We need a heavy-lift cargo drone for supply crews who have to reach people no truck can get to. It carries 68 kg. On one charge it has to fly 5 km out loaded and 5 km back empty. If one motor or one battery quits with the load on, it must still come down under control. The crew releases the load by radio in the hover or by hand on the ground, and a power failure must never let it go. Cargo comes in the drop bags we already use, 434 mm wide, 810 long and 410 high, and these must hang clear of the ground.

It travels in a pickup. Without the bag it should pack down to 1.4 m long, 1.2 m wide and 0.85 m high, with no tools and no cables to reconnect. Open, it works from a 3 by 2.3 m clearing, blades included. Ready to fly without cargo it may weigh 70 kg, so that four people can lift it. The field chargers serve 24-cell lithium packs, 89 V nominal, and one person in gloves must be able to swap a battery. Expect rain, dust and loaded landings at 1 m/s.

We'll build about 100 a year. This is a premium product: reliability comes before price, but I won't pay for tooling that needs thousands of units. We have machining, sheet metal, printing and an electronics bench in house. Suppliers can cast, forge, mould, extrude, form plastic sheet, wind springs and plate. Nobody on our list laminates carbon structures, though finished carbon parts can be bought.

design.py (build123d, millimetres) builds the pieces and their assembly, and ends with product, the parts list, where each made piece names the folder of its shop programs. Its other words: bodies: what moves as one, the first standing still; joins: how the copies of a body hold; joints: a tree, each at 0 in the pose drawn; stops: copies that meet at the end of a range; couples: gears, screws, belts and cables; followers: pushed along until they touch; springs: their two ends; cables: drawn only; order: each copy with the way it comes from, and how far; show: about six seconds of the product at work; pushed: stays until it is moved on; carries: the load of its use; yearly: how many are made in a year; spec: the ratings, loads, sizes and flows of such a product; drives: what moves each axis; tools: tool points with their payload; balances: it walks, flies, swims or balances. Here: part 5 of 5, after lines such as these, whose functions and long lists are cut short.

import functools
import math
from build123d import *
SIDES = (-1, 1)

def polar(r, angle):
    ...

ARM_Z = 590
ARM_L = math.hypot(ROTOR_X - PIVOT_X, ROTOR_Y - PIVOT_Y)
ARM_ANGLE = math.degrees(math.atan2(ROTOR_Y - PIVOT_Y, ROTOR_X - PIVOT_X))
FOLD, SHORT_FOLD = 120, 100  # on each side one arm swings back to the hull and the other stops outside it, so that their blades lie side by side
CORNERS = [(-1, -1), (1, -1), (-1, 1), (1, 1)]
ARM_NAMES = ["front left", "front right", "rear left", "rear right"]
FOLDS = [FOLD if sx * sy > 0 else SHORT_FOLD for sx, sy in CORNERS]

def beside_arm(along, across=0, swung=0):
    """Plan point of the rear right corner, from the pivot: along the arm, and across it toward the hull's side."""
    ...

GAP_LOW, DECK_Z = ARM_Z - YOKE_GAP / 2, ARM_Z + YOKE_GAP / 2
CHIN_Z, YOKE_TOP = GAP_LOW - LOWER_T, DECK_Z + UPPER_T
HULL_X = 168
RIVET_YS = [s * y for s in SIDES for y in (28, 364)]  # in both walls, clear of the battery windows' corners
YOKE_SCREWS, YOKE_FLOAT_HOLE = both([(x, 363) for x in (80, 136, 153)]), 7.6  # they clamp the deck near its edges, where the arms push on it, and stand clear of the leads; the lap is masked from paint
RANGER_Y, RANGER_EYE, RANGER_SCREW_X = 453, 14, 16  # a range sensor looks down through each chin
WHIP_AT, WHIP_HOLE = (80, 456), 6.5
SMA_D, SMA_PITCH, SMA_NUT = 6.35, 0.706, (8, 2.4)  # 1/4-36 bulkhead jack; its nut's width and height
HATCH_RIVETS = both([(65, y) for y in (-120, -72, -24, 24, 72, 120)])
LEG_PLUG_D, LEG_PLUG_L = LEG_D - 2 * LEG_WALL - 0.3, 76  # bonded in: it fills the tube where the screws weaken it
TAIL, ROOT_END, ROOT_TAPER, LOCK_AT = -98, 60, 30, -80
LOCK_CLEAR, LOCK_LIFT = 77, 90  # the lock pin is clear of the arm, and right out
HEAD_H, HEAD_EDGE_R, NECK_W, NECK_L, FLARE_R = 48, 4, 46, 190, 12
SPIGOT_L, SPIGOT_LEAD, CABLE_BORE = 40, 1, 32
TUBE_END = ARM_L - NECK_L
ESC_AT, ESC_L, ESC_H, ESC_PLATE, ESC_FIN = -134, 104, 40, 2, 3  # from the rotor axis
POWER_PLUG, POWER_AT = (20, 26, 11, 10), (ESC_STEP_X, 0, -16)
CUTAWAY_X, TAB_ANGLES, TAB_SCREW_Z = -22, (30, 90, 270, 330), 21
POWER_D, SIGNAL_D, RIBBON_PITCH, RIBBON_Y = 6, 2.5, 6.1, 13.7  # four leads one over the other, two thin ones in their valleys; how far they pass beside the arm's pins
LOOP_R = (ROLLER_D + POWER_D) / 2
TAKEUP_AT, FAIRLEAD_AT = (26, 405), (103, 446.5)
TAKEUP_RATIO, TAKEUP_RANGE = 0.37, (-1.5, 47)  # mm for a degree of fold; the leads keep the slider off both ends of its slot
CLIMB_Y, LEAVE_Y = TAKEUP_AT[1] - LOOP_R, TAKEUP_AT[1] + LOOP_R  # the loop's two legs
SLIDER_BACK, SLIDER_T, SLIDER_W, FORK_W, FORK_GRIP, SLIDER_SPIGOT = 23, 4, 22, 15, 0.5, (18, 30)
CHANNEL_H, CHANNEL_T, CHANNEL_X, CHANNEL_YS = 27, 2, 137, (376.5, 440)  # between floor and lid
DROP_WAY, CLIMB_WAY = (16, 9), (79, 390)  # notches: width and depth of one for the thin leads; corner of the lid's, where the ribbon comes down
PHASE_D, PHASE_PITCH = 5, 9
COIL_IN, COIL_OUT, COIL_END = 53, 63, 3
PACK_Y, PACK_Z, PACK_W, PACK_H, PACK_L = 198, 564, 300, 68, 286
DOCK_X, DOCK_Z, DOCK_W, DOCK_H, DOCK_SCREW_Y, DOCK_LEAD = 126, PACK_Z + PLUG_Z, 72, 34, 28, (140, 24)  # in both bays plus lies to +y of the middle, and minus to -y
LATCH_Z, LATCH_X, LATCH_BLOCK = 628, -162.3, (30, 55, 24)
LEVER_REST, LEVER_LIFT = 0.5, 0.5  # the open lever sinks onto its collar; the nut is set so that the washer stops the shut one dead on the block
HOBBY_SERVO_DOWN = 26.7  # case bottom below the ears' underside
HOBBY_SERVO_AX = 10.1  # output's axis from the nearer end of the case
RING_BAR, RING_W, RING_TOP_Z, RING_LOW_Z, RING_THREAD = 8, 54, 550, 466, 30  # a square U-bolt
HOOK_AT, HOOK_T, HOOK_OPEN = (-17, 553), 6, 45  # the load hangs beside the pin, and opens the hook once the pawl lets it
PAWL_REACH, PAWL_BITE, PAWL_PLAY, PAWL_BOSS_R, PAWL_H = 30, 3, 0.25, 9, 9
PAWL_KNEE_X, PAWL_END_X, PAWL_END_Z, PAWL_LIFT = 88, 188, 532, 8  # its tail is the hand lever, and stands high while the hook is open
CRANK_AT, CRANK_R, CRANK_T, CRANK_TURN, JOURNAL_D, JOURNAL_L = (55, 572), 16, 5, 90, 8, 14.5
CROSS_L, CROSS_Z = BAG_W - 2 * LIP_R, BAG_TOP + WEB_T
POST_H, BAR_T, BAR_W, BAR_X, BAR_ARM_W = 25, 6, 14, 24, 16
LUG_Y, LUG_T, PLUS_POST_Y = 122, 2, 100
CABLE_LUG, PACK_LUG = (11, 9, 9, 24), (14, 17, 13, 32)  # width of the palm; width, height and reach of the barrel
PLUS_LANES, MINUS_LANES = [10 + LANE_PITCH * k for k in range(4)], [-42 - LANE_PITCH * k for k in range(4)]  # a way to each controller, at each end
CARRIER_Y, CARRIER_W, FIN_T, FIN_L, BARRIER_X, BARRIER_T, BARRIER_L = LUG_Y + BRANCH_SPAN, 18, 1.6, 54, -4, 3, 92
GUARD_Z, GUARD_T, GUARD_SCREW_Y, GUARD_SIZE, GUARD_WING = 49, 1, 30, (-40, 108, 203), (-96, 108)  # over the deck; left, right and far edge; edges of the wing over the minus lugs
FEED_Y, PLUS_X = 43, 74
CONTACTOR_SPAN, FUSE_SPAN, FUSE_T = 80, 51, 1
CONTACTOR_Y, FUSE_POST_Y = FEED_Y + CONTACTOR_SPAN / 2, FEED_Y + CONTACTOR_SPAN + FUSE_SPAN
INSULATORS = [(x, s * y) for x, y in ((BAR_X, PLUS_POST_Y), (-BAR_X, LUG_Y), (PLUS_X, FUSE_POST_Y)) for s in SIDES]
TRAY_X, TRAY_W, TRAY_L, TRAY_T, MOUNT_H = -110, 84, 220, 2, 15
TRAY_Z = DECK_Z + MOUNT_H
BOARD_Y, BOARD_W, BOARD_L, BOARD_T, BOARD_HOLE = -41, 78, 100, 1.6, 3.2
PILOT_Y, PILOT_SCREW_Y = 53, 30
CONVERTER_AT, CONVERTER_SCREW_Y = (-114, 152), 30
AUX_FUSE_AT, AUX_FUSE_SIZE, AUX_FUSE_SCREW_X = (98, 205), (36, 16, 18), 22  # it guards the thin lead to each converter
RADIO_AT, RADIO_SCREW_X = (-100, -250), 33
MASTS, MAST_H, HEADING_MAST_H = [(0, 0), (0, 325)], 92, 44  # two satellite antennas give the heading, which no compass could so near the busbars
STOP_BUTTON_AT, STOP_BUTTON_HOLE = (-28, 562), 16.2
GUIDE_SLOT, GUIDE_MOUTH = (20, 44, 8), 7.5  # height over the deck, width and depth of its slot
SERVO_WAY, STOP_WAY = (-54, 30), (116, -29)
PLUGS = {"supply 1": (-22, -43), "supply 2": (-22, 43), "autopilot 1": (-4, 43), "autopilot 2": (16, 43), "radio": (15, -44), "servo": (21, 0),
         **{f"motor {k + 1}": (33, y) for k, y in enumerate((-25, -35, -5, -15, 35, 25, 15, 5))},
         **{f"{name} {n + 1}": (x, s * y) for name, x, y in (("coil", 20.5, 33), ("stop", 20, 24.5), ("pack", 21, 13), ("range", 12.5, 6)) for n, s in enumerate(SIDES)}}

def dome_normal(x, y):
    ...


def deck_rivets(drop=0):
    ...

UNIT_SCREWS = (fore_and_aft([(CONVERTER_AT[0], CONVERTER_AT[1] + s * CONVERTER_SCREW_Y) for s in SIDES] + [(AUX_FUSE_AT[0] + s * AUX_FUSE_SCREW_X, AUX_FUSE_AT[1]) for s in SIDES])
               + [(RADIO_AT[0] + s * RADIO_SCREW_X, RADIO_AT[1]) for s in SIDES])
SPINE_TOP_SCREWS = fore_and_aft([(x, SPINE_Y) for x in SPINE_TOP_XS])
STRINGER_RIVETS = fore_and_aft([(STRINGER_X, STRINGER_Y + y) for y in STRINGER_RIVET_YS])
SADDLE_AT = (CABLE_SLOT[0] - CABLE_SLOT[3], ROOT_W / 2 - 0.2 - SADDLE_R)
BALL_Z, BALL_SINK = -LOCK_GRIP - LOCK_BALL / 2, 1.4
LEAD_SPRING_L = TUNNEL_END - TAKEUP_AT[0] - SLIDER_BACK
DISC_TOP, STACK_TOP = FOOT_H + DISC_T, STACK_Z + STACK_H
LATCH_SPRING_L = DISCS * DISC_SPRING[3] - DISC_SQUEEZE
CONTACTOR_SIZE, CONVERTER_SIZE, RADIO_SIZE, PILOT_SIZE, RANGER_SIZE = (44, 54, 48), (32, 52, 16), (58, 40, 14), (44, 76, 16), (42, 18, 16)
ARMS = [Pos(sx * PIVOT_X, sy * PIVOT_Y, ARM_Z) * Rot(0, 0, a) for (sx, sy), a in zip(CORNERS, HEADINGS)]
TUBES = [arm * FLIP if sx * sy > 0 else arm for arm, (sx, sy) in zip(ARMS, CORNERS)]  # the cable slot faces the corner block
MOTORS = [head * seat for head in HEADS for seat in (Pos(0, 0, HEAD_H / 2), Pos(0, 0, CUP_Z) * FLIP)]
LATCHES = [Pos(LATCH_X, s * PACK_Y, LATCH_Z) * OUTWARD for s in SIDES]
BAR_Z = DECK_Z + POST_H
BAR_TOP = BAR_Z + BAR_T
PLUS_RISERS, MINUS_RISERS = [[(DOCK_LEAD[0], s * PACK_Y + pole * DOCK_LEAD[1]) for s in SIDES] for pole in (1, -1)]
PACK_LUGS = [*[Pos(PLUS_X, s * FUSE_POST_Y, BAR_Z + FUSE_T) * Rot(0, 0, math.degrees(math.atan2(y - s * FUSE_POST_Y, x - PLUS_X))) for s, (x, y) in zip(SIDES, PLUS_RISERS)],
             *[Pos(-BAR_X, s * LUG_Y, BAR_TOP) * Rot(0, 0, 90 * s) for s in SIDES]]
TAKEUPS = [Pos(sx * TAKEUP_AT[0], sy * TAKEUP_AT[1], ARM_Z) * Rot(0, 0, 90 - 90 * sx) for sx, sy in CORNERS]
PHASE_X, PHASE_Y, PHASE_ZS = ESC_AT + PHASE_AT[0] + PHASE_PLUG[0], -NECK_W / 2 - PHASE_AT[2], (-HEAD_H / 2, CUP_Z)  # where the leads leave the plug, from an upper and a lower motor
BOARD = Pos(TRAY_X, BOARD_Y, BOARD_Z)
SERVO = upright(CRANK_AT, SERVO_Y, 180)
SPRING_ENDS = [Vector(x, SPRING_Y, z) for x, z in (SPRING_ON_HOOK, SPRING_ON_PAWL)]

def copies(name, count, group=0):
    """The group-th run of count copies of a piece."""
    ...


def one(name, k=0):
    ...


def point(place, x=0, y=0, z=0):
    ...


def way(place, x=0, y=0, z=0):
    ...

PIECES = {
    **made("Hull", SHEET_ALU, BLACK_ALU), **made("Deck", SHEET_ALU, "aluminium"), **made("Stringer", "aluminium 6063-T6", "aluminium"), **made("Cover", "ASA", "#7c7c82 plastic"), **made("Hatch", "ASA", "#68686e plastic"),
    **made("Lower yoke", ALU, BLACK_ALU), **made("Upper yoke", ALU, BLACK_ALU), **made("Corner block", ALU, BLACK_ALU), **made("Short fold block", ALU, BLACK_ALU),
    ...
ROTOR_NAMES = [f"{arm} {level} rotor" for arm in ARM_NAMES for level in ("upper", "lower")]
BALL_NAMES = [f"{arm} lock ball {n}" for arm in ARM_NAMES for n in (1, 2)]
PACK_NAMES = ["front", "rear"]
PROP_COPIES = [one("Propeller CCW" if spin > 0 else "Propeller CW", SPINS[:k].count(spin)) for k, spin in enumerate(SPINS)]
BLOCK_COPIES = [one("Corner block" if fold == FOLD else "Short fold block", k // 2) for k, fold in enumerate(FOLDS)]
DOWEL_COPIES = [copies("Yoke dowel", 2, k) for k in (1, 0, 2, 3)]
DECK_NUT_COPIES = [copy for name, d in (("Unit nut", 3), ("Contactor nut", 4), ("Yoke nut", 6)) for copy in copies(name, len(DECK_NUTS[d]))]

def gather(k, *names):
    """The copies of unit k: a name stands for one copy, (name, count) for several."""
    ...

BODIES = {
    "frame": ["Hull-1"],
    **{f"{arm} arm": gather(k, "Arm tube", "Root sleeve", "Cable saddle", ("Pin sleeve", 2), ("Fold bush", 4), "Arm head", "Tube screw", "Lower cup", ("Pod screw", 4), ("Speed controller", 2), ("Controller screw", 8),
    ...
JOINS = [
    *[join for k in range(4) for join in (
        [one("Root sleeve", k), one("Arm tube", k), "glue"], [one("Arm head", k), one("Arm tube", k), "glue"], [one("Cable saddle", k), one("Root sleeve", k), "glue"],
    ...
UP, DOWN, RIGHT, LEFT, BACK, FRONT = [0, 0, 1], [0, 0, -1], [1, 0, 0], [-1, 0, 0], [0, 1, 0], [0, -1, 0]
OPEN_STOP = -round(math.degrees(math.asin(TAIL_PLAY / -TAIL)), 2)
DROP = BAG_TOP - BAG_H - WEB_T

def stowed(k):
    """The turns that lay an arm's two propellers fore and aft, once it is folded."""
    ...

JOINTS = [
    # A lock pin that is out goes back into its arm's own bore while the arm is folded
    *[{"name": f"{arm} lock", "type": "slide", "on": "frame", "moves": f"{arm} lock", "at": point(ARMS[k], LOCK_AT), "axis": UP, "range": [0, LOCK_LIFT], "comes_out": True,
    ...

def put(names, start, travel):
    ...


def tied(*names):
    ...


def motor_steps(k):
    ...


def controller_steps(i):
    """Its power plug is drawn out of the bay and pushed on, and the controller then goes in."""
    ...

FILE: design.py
def arm_steps(k):
    arm, upper, lower = ARMS[k], 2 * k, 2 * k + 1
    bushes = copies("Fold bush", 4, k)
    return [
        *motor_steps(upper), *motor_steps(lower),
        {"group": f"lower drive {k + 1}", "steps": [{"put": [one("Lower cup", k)]}, put(f"@motor {lower + 1}", DOWN, 20), put(copies("Motor screw", 4, lower), UP, 50)]},
        {"group": f"saddle {k + 1}", "steps": [{"put": [one("Cable saddle", k)]}, tied(one("Lead tie", k))]},
        {"group": f"arm {k + 1}", "steps": [
            {"put": [one("Arm tube", k)]}, put(one("Root sleeve", k), way(arm, -1), 170), put(copies("Pin sleeve", 2, k), UP, 55), put(bushes[:2], UP, 20), put(bushes[2:], DOWN, 20),
            put(f"@saddle {k + 1}", way(TUBES[k], y=1), 50), put(one("Arm head", k), way(arm, 1), 60), put(one("Tube screw", k), way(TUBES[k], y=1), 15), *controller_steps(upper), *controller_steps(lower),
            *[put(one(name, i), way(arm, y=s), 15) for i, s in zip((upper, lower), SIDES) for name in ("Neck washer", "Neck screw")],
            put(f"@motor {upper + 1}", UP, 20), put(copies("Motor screw", 4, upper), DOWN, 65), put(f"@lower drive {k + 1}", DOWN, 40),
            *[put(name, way(arm, *polar(1, angle)), 15) for name, angle in zip(copies("Pod screw", 4, k), TAB_ANGLES)]]}]


def takeup_steps(k):
    """The spring goes into its tunnel first, and is pushed back while the slider drops into its slot."""
    return [{"group": f"slider {k + 1}", "steps": [{"put": [one("Lead slider", k)]}, put(one("Lead roller", k), way(TAKEUPS[k], -1), 30)]},
            put(one("Lead spring", k), UP, 40), put(f"@slider {k + 1}", UP, 40)]


def pack_steps(k):
    pads, shells = copies("Pack pad", 2, k), copies("Pack shell", 2, k)
    return [
        {"group": f"catch {k + 1}", "steps": [{"put": [one("Pack catch", k)]}, put(copies("Catch insert", 2, k), RIGHT, 10)]},
        {"group": f"pack face {k + 1}", "steps": [{"put": [one("Pack face", k)]}, put(copies("Handle nut", 2, k), RIGHT, 10), put(f"@catch {k + 1}", LEFT, 20), put(one("Pack handle", k), LEFT, 20),
                                                  put(copies("Catch screw", 2, k), RIGHT, 15), put(copies("Handle screw", 2, k), LEFT, 15)]},
        {"group": f"pack back {k + 1}", "steps": [{"put": [one("Pack back", k)]}, put(one("Battery manager", k), LEFT, 20), put(one("Pack plug", k), RIGHT, 20), put(copies("Plug screw", 2, k), RIGHT, 20)]},
        {"group": f"battery {k + 1}", "steps": [
            {"put": [shells[0]]}, put(pads[0], UP, 40), put(copies("Cell stack", 2, k), UP, 80), put(f"@pack back {k + 1}", RIGHT, 30), put(pads[1], UP, 20), put(shells[1], UP, 40),
            put(f"@pack face {k + 1}", LEFT, 20), put(copies("Pack rivet", 8, 2 * k), LEFT, 15), put(copies("Pack rivet", 8, 2 * k + 1), RIGHT, 15)]}]


SPINE_SCREWS, WALL_SCREWS, DECK_RIVETS = copies("Spine screw", 12 + len(SPINE_TOP_SCREWS)), copies("Wall screw", 8), copies("Deck rivet", len(deck_rivets()))
ORDER = [
    {"put": ["Hull-1"]}, put(copies("Lower rail", 4), UP, 100), put(copies("Rail screw", 8), DOWN, 15),
    {"group": "hook", "steps": [{"put": ["Hook-1"]}, put("Spring pin-1", FRONT, 15)]},
    {"group": "pawl", "steps": [{"put": ["Release pawl-1"]}, put("Spring pin-2", FRONT, 15)]},
    {"group": "journal side", "steps": [{"put": ["Journal spine-1"]}, put("Stop pin-1", BACK, 25)]},
    {"group": "release", "steps": [{"put": ["Servo spine-1"]}, put(["Servo case-1", "Servo output-1", "Servo lead-1"], BACK, 30), put(copies("Servo screw", 4), BACK, 40), put("Release crank-1", FRONT, 20),
                                   put("Crank screw-1", FRONT, 25), put("@hook", FRONT, 25), put("Hook spacer-1", FRONT, 20), put("@journal side", FRONT, 25), put("Shoulder screw-1", FRONT, 45),
                                   put("Pivot nut-1", BACK, 15)]},
    put("@release", UP, 100), put(SPINE_SCREWS[:4], DOWN, 15), put(SPINE_SCREWS[4:8], LEFT, 15), put(SPINE_SCREWS[8:12], RIGHT, 15),
    {"put": ["@pawl"], "path": [[0, 0, 6], [-23, 0, 0], [0, 0, 100]]}, put("Hook spacer-2", UP, 50), put("Shoulder screw-2", FRONT, 45), put("Pivot nut-2", BACK, 15), put("Pawl spring-1", [0.28, 0, 0.96], 80),
    put(copies("Socket grommet", 4), RIGHT, 10), put(copies("Pack socket", 2), UP, 80), *[put(copies(name, 4), RIGHT, 20) for name in ("Socket sleeve", "Socket washer", "Socket screw")],
    put("Stop button-1", RIGHT, 30), put("Stop button nut-1", LEFT, 30), put(copies("Sway pad", 4), DOWN, 10),
    *[{"group": f"legs {k + 1}", "steps": [{"put": [one("Leg hoop", k)]}, *[{"put": [boot], "along": one("Leg hoop", k)} for boot in copies("Skid boot", 2, k)], put(copies("Leg plug", 2, k), start, LEG_PLUG_L + 5)]}
      for k, start in enumerate((RIGHT, LEFT))],
    put(copies("Leg socket", 4), UP, 100), put("@legs 1", LEFT, 70), put("@legs 2", RIGHT, 70), put(copies("Lower yoke", 2), UP, 70), put(copies("Leg washer", 8), DOWN, 10), put(copies("Leg screw", 8), DOWN, 50),
    put(copies("Range sensor", 2), UP, 60), put(copies("Sensor screw", 4), DOWN, 20), put(copies("Whip antenna", 2), DOWN, 25), put(copies("Antenna nut", 2), UP, 15),

    *[{"group": f"block {k + 1}", "steps": [{"put": [block]}, put(low, DOWN, 15), put(high, UP, 15)]} for k, (block, (low, high)) in enumerate(zip(BLOCK_COPIES, DOWEL_COPIES))],
    *[put(f"@block {k + 1}", UP, 70) for k in range(4)], put(WALL_SCREWS[:4], LEFT, 15), put(WALL_SCREWS[4:], RIGHT, 15), put(copies("Nose post", 4), UP, 60),
    put(copies("Lead tray", 2), UP, 60), put(copies("Lead roller", 4, 1), UP, 40), *[step for k in range(4) for step in takeup_steps(k)], tied(*copies("Lead tie", 4, 1)),
    put(copies("Lead lid", 2), UP, 20), put(copies("Lid screw", 8), UP, 60),
    {"group": "tray", "steps": [{"put": ["Avionics tray-1"]}, put(copies("Standoff", 4) + ["Autopilot-1"], UP, 20), put(copies("Tray screw", 6), DOWN, 15)]},
    *[{"group": f"latch block {k + 1}", "steps": [{"put": [one("Latch block", k)]}, put(one("Latch bush", 2 * k), LEFT, 15), put(one("Latch bush", 2 * k + 1), RIGHT, 25)]} for k in range(2)],
    {"group": "deck", "steps": [
        {"put": ["Deck-1"]}, put(DECK_NUT_COPIES, DOWN, 10), put(copies("Stringer", 2), DOWN, 20), put(copies("Stringer rivet", len(STRINGER_RIVETS)), UP, 15), put(copies("Grommet", 6), UP, 10),
        put(copies("Upper rail", 4), DOWN, 30), put(copies("Rail screw", 8, 1), UP, 15), put("@latch block 1", UP, 20), put("@latch block 2", UP, 20), put(copies("Latch block screw", 4), DOWN, 20),
        put(copies("Insulator", len(INSULATORS)) + ["Satellite antenna-1", "Heading antenna-1"], UP, 20), put(copies("Insulator screw", len(INSULATORS)) + copies("Mast screw", 2), DOWN, 20),
        put(copies("Fuse carrier", 2), UP, 30), put(copies("Carrier screw", 4), DOWN, 20), *[put(gather(k, "Fuse post", "Carrier insert"), UP, 55) for k in range(8)], put(copies("Fuse post screw", 8), DOWN, 20),
        put(copies("Isolator", 4), UP, 20),
        put(copies("Cable guide", 4), UP, 20), put(copies("Guide screw", 8), DOWN, 20)]},
    put("@deck", UP, 40), put(copies("Upper yoke", 2), UP, 20), put(copies("Block screw", 8) + copies("Post screw", 4), UP, 80), *[put(copies(name, 2 * len(YOKE_SCREWS)), UP, 20) for name in ("Yoke washer", "Yoke screw")],
    put(DECK_RIVETS[:len(RIVET_YS)], LEFT, 15), put(DECK_RIVETS[len(RIVET_YS):], RIGHT, 15), put(SPINE_SCREWS[12:], UP, 15), put(copies("Rim seal", 2), UP, 30), put(copies("Latch gasket", 2), LEFT, 15),
    put(copies("Contactor", 2) + copies("Converter", 2) + copies("Auxiliary fuse", 2) + ["Radio-1"], UP, 50), put(copies("Contactor screw", 4) + copies("Unit screw", len(UNIT_SCREWS)), UP, 55),
    {"put": ["Plus busbar-1"], "path": [[0, 0, 30], [60, 0, 0], [0, 0, 80]]}, {"put": ["Minus busbar-1"], "path": [[0, 0, 30], [-60, 0, 0], [0, 0, 80]]},
    put(copies("Main fuse", 2) + copies("Branch fuse", 8), UP, 40), put(copies("Cable lug", 16) + copies("Pack lug", 4), UP, 30),
    put(copies("Lug washer", 24) + copies("Busbar washer", 10), UP, 30), put(copies("Lug screw", 16) + copies("Branch screw", 8) + copies("Fuse screw", 4) + copies("Busbar screw", 6), UP, 30),
    put("@tray", UP, 50), put("Carrier board-1", UP, 30), put(copies("Board screw", 4), UP, 15),
    *[{"put": [one("Busbar guard", k)], "path": [[0, 0, 5], [0, 30 * s, 0], [0, 0, 80]]} for k, s in enumerate(SIDES)], put(copies("Guard screw", 4), UP, 15),
    *[step for k in range(4) for step in (*arm_steps(k), put(f"@arm {k + 1}", way(ARMS[k], 1), 140))],
    put(copies("Pivot pin", 4), UP, 80), put(copies("Pivot washer", 4), DOWN, 15), put(copies("Pivot screw", 4), DOWN, 20), *[put(gather(k, "Fold plunger", "Fold plunger pin"), DOWN, 20) for k in range(4)],
    put(copies("Nose seal", 2), UP, 40),
    *[step for k, start in enumerate((FRONT, BACK)) for step in (put(one("Grille", k), start, 90), put(copies("Grille screw", 4, k), start, 15))],
    {"group": "cover", "steps": [{"put": ["Cover-1"]}, put("Hatch-1", UP, 30), *[put(name, list(dome_normal(*spot)), 15) for name, spot in zip(copies("Hatch rivet", 12), HATCH_RIVETS)]]},
    *[step for k in range(2) for step in (*pack_steps(k), put(f"@battery {k + 1}", LEFT, PACK_L + 30))],
    *[step for k in range(2) for step in ({"group": f"lever {k + 1}", "steps": [{"put": [one("Latch lever", k)]}, put(one("Latch screw", k), LEFT, 80), put(one("Latch collar", k), RIGHT, 65)]},
                                          put(f"@lever {k + 1}", LEFT, 60))],
    *[put(copies(name, 2), RIGHT, 22) for name in ("Spring seat", "Latch spring", "Latch washer", "Latch nut")],
    put("@cover", UP, 130), put(copies("Lug cup", 4), UP, 25), put(copies("Cover screw", 4), UP, 35), *[put(gather(k, "Lock pin", ("Lock ball", 2)), UP, LOCK_LIFT + 20) for k in range(4)],
    *[put(names, DOWN if low else UP, travel) for low in (0, 1) for names, travel in (
        (copies("Propeller hub", 8)[low::2], 15), (PROP_COPIES[low::2], 40), (copies("Clamp plate", 8)[low::2], 15), ([name for k in range(low, 8, 2) for name in copies("Propeller screw", 4, k)], 45))],
    {"group": "load", "steps": [
        {"put": ["Spreader beam-1"]}, put(copies("Spreader bar", 2), RIGHT, CROSS_L), put(copies("Spreader rivet", 4), UP, 15), put(copies("Strap lip", 4)[::2], LEFT, 20), put(copies("Strap lip", 4)[1::2], RIGHT, 20),
        put("Lifting loop-1", UP, 60), put(copies("Loop washer", 2), DOWN, 25), put(copies("Loop nut", 2), DOWN, 25), {"put": ["Bag harness-1"], "in_place": "threaded"},
        {"put": ["Cargo bag-1"], "in_place": "threaded"}]},  # the empty bag is drawn in between the straps, and then filled
    put("@load", DOWN, 60),  # the loop is pushed up the throat into the open hook, until that latches
]

CABLE_BEND = 3.3  # radius, in diameters
RED, DARK, GREY = "#b0231c rubber", "black rubber", "dark grey rubber"
PACK_D, LEAD_D = 10, 3  # 35 mm2 in silicone, as the arms' 10 and the phases' 6 mm2; two- to four-core leads
CLIMB_ANGLE, RUN_Z = 80, DECK_Z + GUIDE_SLOT[0]  # down through the upper yoke's window
COMB_X, COMB_PITCH, VALLEY = 104, 6.5, 3.1  # a thin lead in a valley of the ribbon lies so far beside its middle
ESC_END, ESC_SIDE = ARM_L + ESC_AT + POWER_AT[0] - POWER_PLUG[0], NECK_W / 2 + POWER_AT[2]
OVER_GUARD = DECK_Z + GUARD_Z + GUARD_T + 3  # the thin leads cross the guard in layers from here up


def cable(d, colour, *route):
    """Straight runs with rounded corners; the route holds points on the frame, or (body, point, diameter that sets the bend)."""
    bodies, points, sizes = zip(*[(step[0], Vector(*step[1]), step[2]) if isinstance(step[0], str) else ("frame", Vector(*step), d) for step in route])
    runs = [(b - a).normalized() for a, b in zip(points, points[1:])]
    through = [(bodies[0], points[0], runs[0])]
    for body, corner, size, before, after in zip(bodies[1:], points[1:], sizes[1:], runs, runs[1:]):
        reach = size * max(CABLE_BEND * math.tan(math.radians(before.get_angle(after)) / 2), 1)
        through += [(body, corner - before * reach, before), (body, corner + after * reach, after)]
    through.append((bodies[-1], points[-1], runs[-1]))
    return {"d": d, "finish": colour, "through": [[body, [round(v, 2) for v in spot], [round(v, 4) for v in run]] for body, spot, run in through]}


def from_plug(name, height):
    """Out of a plug of the carrier board, straight up to that height."""
    x, y, z = point(BOARD, *PLUGS[name], BOARD_T)
    return [(x, y, z), (x, y, height)]


def alongside(spots, left):
    """The corners of a run that lies so far to the left of another, without its first and last."""
    sides = [(Vector(b) - Vector(a)).normalized().rotate(Axis.Z, 90) for a, b in zip(spots, spots[1:])]
    return [tuple(Vector(spot) + (a + b) * left / (1 + a.dot(b)))[:2] for spot, a, b in zip(spots[1:], sides, sides[1:])]


def into_arm(k, rise_x, z, end, thin=False):
    """From the comb down into the tray, round both rollers, past the saddle, and through the arm to a controller's plug."""
    (sx, sy), arm, slider = CORNERS[k], f"{ARM_NAMES[k]} arm", f"{ARM_NAMES[k]} take-up"
    foot, climb_y = rise_x - (RUN_Z - ARM_Z - z) / math.tan(math.radians(CLIMB_ANGLE)), CLIMB_Y - thin * (POWER_D + SIGNAL_D + 0.3) / 2
    leave = beside_arm((LEAVE_Y - beside_arm(0, RIBBON_Y)[1]) / math.sin(math.radians(ARM_ANGLE)), RIBBON_Y)
    ribbon = [(foot, CLIMB_Y), (TAKEUP_AT[0] - LOOP_R, CLIMB_Y), (TAKEUP_AT[0] - LOOP_R, LEAVE_Y), leave, beside_arm(LOCK_AT + 8, RIBBON_Y), *[beside_arm(along, -RIBBON_Y) for along in (SADDLE_AT[0] - 8, ROOT_END, ARM_L)]]
    parted = (130, -16.5, 10.5 + 0.6 * z) if thin else (130, end[0], z)  # in the tube the thin leads climb over the others
    return [(sx * rise_x, sy * climb_y, RUN_Z), (sx * foot, sy * climb_y, ARM_Z + z),
            *[(body, (sx * x, sy * y, ARM_Z + z), POWER_D) for body, (x, y) in zip((slider, slider, "frame", arm, arm, arm), alongside(ribbon, thin * VALLEY))],
            *[(arm, point(ARMS[k], along, -sx * sy * across, up), POWER_D) for along, across, up in (parted, (TUBE_END - SPIGOT_L - 25, *end), (ESC_END, *end))]]


def arm_cables(k):
    """A red and a black lead and a signal lead to each controller; on the deck, the leads that cross to the left lie over those that cross to the right."""
    sx, sy = CORNERS[k]
    lanes = MINUS_LANES[1::-1] + PLUS_LANES[2:] if sx > 0 else PLUS_LANES[1::-1] + MINUS_LANES[2:]
    for i, x in enumerate(lanes):
        plus, rise_x, back = x > 0, COMB_X + COMB_PITCH * i, 8 * (i % 2)
        y, z = (CARRIER_Y if plus else LUG_Y) + CABLE_LUG[3], BAR_TOP + FUSE_T * plus + CABLE_LUG[2] / 2
        deck = {(True, True): [(x, 198 - back / 2, z), (rise_x, 242 - back, RUN_Z + 7), (rise_x, 300, RUN_Z)],
                (True, False): [(x, 194, z), (x, 226, RUN_Z + 8), (x, 280 - back, RUN_Z + 8), (-rise_x, 280 - back, RUN_Z)],
                (False, True): [(x, 160, z), (x, 200, RUN_Z), (x, 252 - back, RUN_Z), (rise_x, 252 - back, RUN_Z)],
                (False, False): [(x, 160, z), (x, 200, RUN_Z), (-rise_x, 250 - back / 2, RUN_Z)]}[plus, sx > 0]
        yield cable(POWER_D, RED if plus else DARK, *[(a, sy * b, c) for a, b, c in ((x, y, z), *deck)],
                    *into_arm(k, rise_x, (1.5 - i) * RIBBON_PITCH, (ESC_SIDE * SIDES[i % 2], 3.3 * SIDES[i < 2])))
    for i, s in enumerate(SIDES):
        plug, run_x, rise_x = from_plug(f"motor {2 * k + i + 1}", OVER_GUARD), sx * 45.5 + 1.75 * s * sy, COMB_X - 7.25 + 1.75 * s * sx * sy
        yield cable(SIGNAL_D, GREY, *plug, (run_x, *plug[1][1:]), (run_x, sy * 235, OVER_GUARD), (sx * rise_x, sy * 303, RUN_Z),
                    *into_arm(k, rise_x, -sx * sy * s * RIBBON_PITCH, (-sx * sy * s * ESC_SIDE, 9.5), thin=True))


def phase_leads(k):
    """From a controller's plug through a window of the motor's base to the winding."""
    body, x, y = f"{ARM_NAMES[k // 2]} arm", PHASE_X, PHASE_Y
    for step in (-1, 0, 1):
        z, end = PHASE_ZS[k % 2] + PHASE_PITCH * step, polar((COIL_IN + COIL_OUT) / 2, -118 - 12 * step)
        yield cable(PHASE_D, DARK, *[(body, point(MOTORS[k], *spot), PHASE_D) for spot in ((x, y, z), (x + 7, y, z), (*end, z), (*end, DISC_TOP + 0.7))])


def side_cables(s):
    """What each half of the body has: s is -1 in front and 1 behind."""
    n, socket_z, fuse_z, bar_z = (s + 3) // 2, DOCK_Z + DOCK_H / 2, BAR_Z + FUSE_T + PACK_LUG[2] / 2, BAR_TOP + PACK_LUG[2] / 2
    plus, minus, barrel = PLUS_RISERS[n - 1], MINUS_RISERS[n - 1], PACK_LUGS[n - 1] * Pos(PACK_LUG[3], 0, PACK_LUG[2] / 2)
    minus_y, minus_end = s * (PACK_Y + DOCK_LEAD[1]), s * (LUG_Y + PACK_LUG[3])
    unit_x, unit_y, unit_z = CONVERTER_AT[0] + CONVERTER_SIZE[0] / 2, s * CONVERTER_AT[1], DECK_Z + 8
    aux_x, aux_y, aux_reach, aside = AUX_FUSE_AT[0], s * AUX_FUSE_AT[1], AUX_FUSE_SIZE[0] / 2, (PACK_D + LEAD_D) / 2 + 0.1  # the converter's leads are crimped in with the pack's
    coil, coil_y, layer = from_plug(f"coil {n}", OVER_GUARD + 5), s * (CONTACTOR_Y - 10), [OVER_GUARD + 5 + 4 * k for k in range(4)]
    (way_x, way_y), way_z, drop_y, under_z = STOP_WAY, PAWL_END_Z + PAWL_H + 4, CHANNEL_YS[0] + DROP_WAY[1] / 2, GAP_LOW + 6.5
    return [
        cable(PACK_D, RED, (*plus, socket_z), (*plus, fuse_z), point(barrel)),
        cable(PACK_D, DARK, (*minus, socket_z), (*minus, 659), *[(100, minus_y, 659)] * (s > 0), (-BAR_X, minus_y, 659), (-BAR_X, s * 168, bar_z), (-BAR_X, minus_end, bar_z)),
        cable(LEAD_D, RED, point(barrel, 0, -aside), point(barrel, 21, -aside), (132 if s > 0 else 127, aux_y, unit_z + 2), (aux_x + aux_reach, aux_y, unit_z + 2)),
        cable(LEAD_D, RED, (aux_x - aux_reach, aux_y + 4 * s, unit_z), (-20, aux_y + 4 * s, unit_z), (-70, unit_y + 8 * s, unit_z), (unit_x, unit_y + 8 * s, unit_z)),
        cable(LEAD_D, DARK, (aside - BAR_X, minus_end, bar_z), (aside - BAR_X, s * 172, bar_z), (aside - BAR_X, s * 172, unit_z), (-60, unit_y - 8 * s, unit_z), (unit_x, unit_y - 8 * s, unit_z)),
        cable(LEAD_D, RED, *from_plug(f"supply {n}", 660), *[(-140, y, 660) for y in (22, 100) if s > 0], (-124, unit_y, 660), (-124, unit_y, DECK_Z + CONVERTER_SIZE[2])),
        cable(LEAD_D + 1, GREY, *from_plug(f"autopilot {n}", CUBE_Z), (TRAY_X + PLUGS[f"autopilot {n}"][0], PILOT_Y - 19, CUBE_Z)),
        cable(LEAD_D, GREY, *coil, *[(20, *coil[1][1:])] * (s > 0), (120, coil_y, layer[0]), (120, coil_y, 645), (PLUS_X + CONTACTOR_SIZE[0] / 2, coil_y, 645)),
        cable(LEAD_D, GREY, *from_plug(f"range {n}", layer[3]), (-32, s * 200, layer[3]), (-32, s * 345, 660), (-3 * s, s * drop_y, 645), (-3 * s, s * drop_y, under_z),
              (-3 * s, s * (RANGER_Y - RANGER_SIZE[1] / 2), under_z)),
        cable(LEAD_D, GREY, *from_plug(f"pack {n}", layer[0]), (way_x - 2, way_y + 2 * s, layer[0]), (way_x - 2, way_y + 2 * s, way_z), *[(way_x - 2, 26, way_z)] * (s > 0), (135, s * 45, way_z),
              (135, s * 90, DOCK_Z), (135, s * (PACK_Y - DOCK_W / 2), DOCK_Z)),
        cable(LEAD_D, RED, *from_plug(f"stop {n}", layer[1]), *[(way_x + 2, way_y + 2 * s, z) for z in (layer[1], STOP_BUTTON_AT[1])], (HULL_X - 24, way_y + 2 * s, STOP_BUTTON_AT[1])),
        cable(SIGNAL_D, DARK, *([(RADIO_AT[0] + RADIO_SIZE[0] / 2, RADIO_AT[1] - 10, unit_z), (157, RADIO_AT[1] - 10, unit_z), (157, 300, unit_z)] if s > 0 else
                                [(-112, RADIO_AT[1] - RADIO_SIZE[1] / 2, unit_z), (-112, -300, unit_z)]), (s * 30, s * 300, unit_z), (s * 3, s * 345, YOKE_TOP + 6),
              *[(s * 3, s * drop_y, z) for z in (YOKE_TOP + 6, under_z)], *[(s * WHIP_AT[0], s * y, under_z) for y in (415, WHIP_AT[1] - SMA_D / 2)])]


CUBE_Z, SERVO_RUN_Z, MAST_RUN_Z = TRAY_Z + TRAY_T + PILOT_SIZE[2] + 8, OVER_GUARD + 13, OVER_GUARD + 21
SERVO_LEAD = point(SERVO, HOBBY_SERVO_AX + 9.8, 0, 4 - HOBBY_SERVO_DOWN)
CABLES = [
    *[lead for k in range(4) for lead in arm_cables(k)], *[lead for k in range(8) for lead in phase_leads(k)], *side_cables(-1), *side_cables(1),
    cable(LEAD_D, GREY, *from_plug("radio", 660), (-90, RADIO_AT[1], 660), (-90, RADIO_AT[1], DECK_Z + RADIO_SIZE[2])),
    *[cable(LEAD_D, GREY, *start, (-45, y, MAST_RUN_Z), (-62, y, MAST_RUN_Z), (-76, y, CUBE_Z), (TRAY_X + 19, y, CUBE_Z)) for y, start in (
        (PILOT_Y - 8, [(-6, 0, MAST_RUN_Z), (-25, 0, MAST_RUN_Z)]), (PILOT_Y + 8, [(0, MASTS[1][1] - 6, 652), (0, 285, 652), (0, 230, MAST_RUN_Z), (0, 110, MAST_RUN_Z)]))],
    cable(LEAD_D, RED, *from_plug("servo", SERVO_RUN_Z), (*SERVO_WAY, SERVO_RUN_Z), (*SERVO_WAY, SERVO_LEAD[2]), (SERVO_LEAD[0] - 20, *SERVO_LEAD[1:]), SERVO_LEAD),
]


def spinning(turn):
    return {name: turn for name in ROTOR_NAMES}


product = {
    "name": "Heavy-lift cargo multirotor",
    "yearly": 100,
    "pieces": PIECES,
    "bodies": BODIES,
    "joins": JOINS,
    "joints": JOINTS,
    "stops": [*[{"joint": f"{arm} fold", "at": angle, "between": [one("Root sleeve", k), BLOCK_COPIES[k]]} for k, arm in enumerate(ARM_NAMES) for angle in (OPEN_STOP, FOLDS[k])],
              *[{"joint": f"{end} battery", "at": 0, "between": [one("Pack face", k), "Hull-1"]} for k, end in enumerate(PACK_NAMES)],
              *[{"joint": f"{end} latch.slide", "at": LEVER_LIFT, "between": [one("Latch washer", k), one("Latch block", k)]} for k, end in enumerate(PACK_NAMES)],
              {"joint": "hook", "at": HOOK_OPEN, "between": ["Hook-1", "Stop pin-1"]}],
    "couples": [{"follows": f"{arm} take-up", "drive": f"{arm} fold", "ratio": TAKEUP_RATIO, "cable": True} for k, arm in enumerate(ARM_NAMES)],
    "followers": [*[{"joint": f"{end} latch.slide", "between": [one("Latch lever", k), one("Pack catch", k)], "toward": -1} for k, end in enumerate(PACK_NAMES)],
                  {"joint": "pawl", "between": ["Release pawl-1", "Release crank-1"], "toward": -1}, {"joint": "hook", "between": ["Hook-1", "Lifting loop-1"], "pushed": True},
                  *[{"joint": f"{arm} catch", "between": [one("Fold plunger pin", k), one("Root sleeve", k)], "toward": 1} for k, arm in enumerate(ARM_NAMES)]],
    "springs": [*[{"copy": one("Latch spring", k), "from": [f"{end} latch", point(LATCHES[k], z=-LATCH_BLOCK[0] - LEVER_LIFT)], "to": ["frame", point(LATCHES[k], z=LATCH_SPRING_L - LATCH_BLOCK[0] - LEVER_LIFT)]}
                  for k, end in enumerate(PACK_NAMES)],
                *[{"copy": one("Lead spring", k), "from": [f"{arm} take-up", point(TAKEUPS[k], SLIDER_BACK)], "to": ["frame", point(TAKEUPS[k], SLIDER_BACK + LEAD_SPRING_L)]} for k, arm in enumerate(ARM_NAMES)],
                {"copy": "Pawl spring-1", "from": ["hook", list(SPRING_ENDS[0])], "to": ["pawl", list(SPRING_ENDS[1])]}],
    "drives": [*[{"joint": name, "by": gather(k, "Stator core", "Magnet ring"), "rated": 12, "peak": 18, "speed": 4000 * 6} for k, name in enumerate(ROTOR_NAMES)],
               {"joint": "release", "by": ["Servo case-1", "Servo output-1"], "rated": 1.1, "peak": 3.2, "speed": 460}],
    "tools": [{"on": "Hook-1", "at": [0, 0, RING_TOP_Z - RING_BAR / 2], "payload_kg": 68}],
    "carries": [{"on": ["Hook-1"], "newtons": 667}],
    "balances": True,
    # Main rail, 89 V (24S, 72 to 101 V): two 22 Ah packs, each by its manager, plug and socket, a 400 A fuse and a contactor (all 350 A, and 600 A for 30 s), to the guarded busbars.
    #   Loaded hover takes 275 A, or 340 A from flat packs, which one pack's parts can carry alone, though how flat it may be is still to be measured; the motors' peak takes 470 A a pack and 118 A a controller at 72 V.
    #   Each of the eight speed controllers (130 A) has a 125 A fuse, a red and a black 10 mm2 lead to its power plug, and three 6 mm2 phase leads with a keyed plug to its motor.
    #   The motors have no brake or encoder, and reach 4000 rpm from flat packs. Each controller has a PWM lead of its own ("motor" plugs), by which the autopilot arms it.
    #   Each arm's leads are tied to the tray and to the saddle; between them a sprung roller pays out 89 as the arm folds, and draws it back as it opens.
    # Avionics rail, 12 V, 8 A: each pack feeds its own converter through a 3 A fuse ("supply" plugs), and a diode from each feeds the one rail, so that either carries every load; each load has its own fuse.
    #   Each contactor's coil (0.2 A, "coil" plugs) lies in series with its own pole of the stop button ("stop" plugs), the short pins of its pack's plug ("pack" plugs) and a transistor, with a diode across it.
    #   The button drops both contactors and all drives; a pack that is drawn drops its own before its poles part, and leaves its socket dead.
    #   A supervisor for each contactor watches that chain, and reads both packs by the converters' monitors: it closes only on a pack over 72 V, if the other is absent or within 1 V (15 A), and stays in until the chain breaks.
    #   The autopilot, and the radio link through it, opens both by a coded pulse train on the cut line; a line that is dead or stuck opens neither.
    #   The rail also feeds the radio (0.3 A, a coax to each whip) and the three regulators.
    # Servo rail, 7.4 V, 3 A: one regulator, to the release servo ("servo" plug).
    # Two logic rails, 5 V, 1.5 A: a regulator each, to one of the autopilot's two inputs ("autopilot" plugs), and through a fuse to one range sensor (serial, "range" plugs).
    #   The autopilot feeds both satellite receivers, which give position and heading. Each pack reports on a CAN line of its own ("pack" plugs), terminated at both ends.
    "cables": CABLES,
    "order": ORDER,
    "show": [{"move": spinning(720), "seconds": 1.2},
             {"move": {**spinning(1440), "release": CRANK_TURN}, "seconds": 0.7, "steady": True},
             {"move": {**spinning(2160), "drop": DROP, **{name: BALL_SINK for name in BALL_NAMES}}, "seconds": 0.7, "steady": True},
             {"move": {**{name: 2520 + turn for k in range(4) for name, turn in stowed(k).items()}, **{f"{arm} lock": LOCK_CLEAR for arm in ARM_NAMES}}, "seconds": 1.1},
             *[{"move": {f"{arm} fold": fold for arm, own in zip(ARM_NAMES, FOLDS) if own == fold}, "seconds": 1.3} for fold in (FOLD, SHORT_FOLD)]],
    "spec": {"grams": 55000, "volts": 89, "size": [None, None, 737]},
}
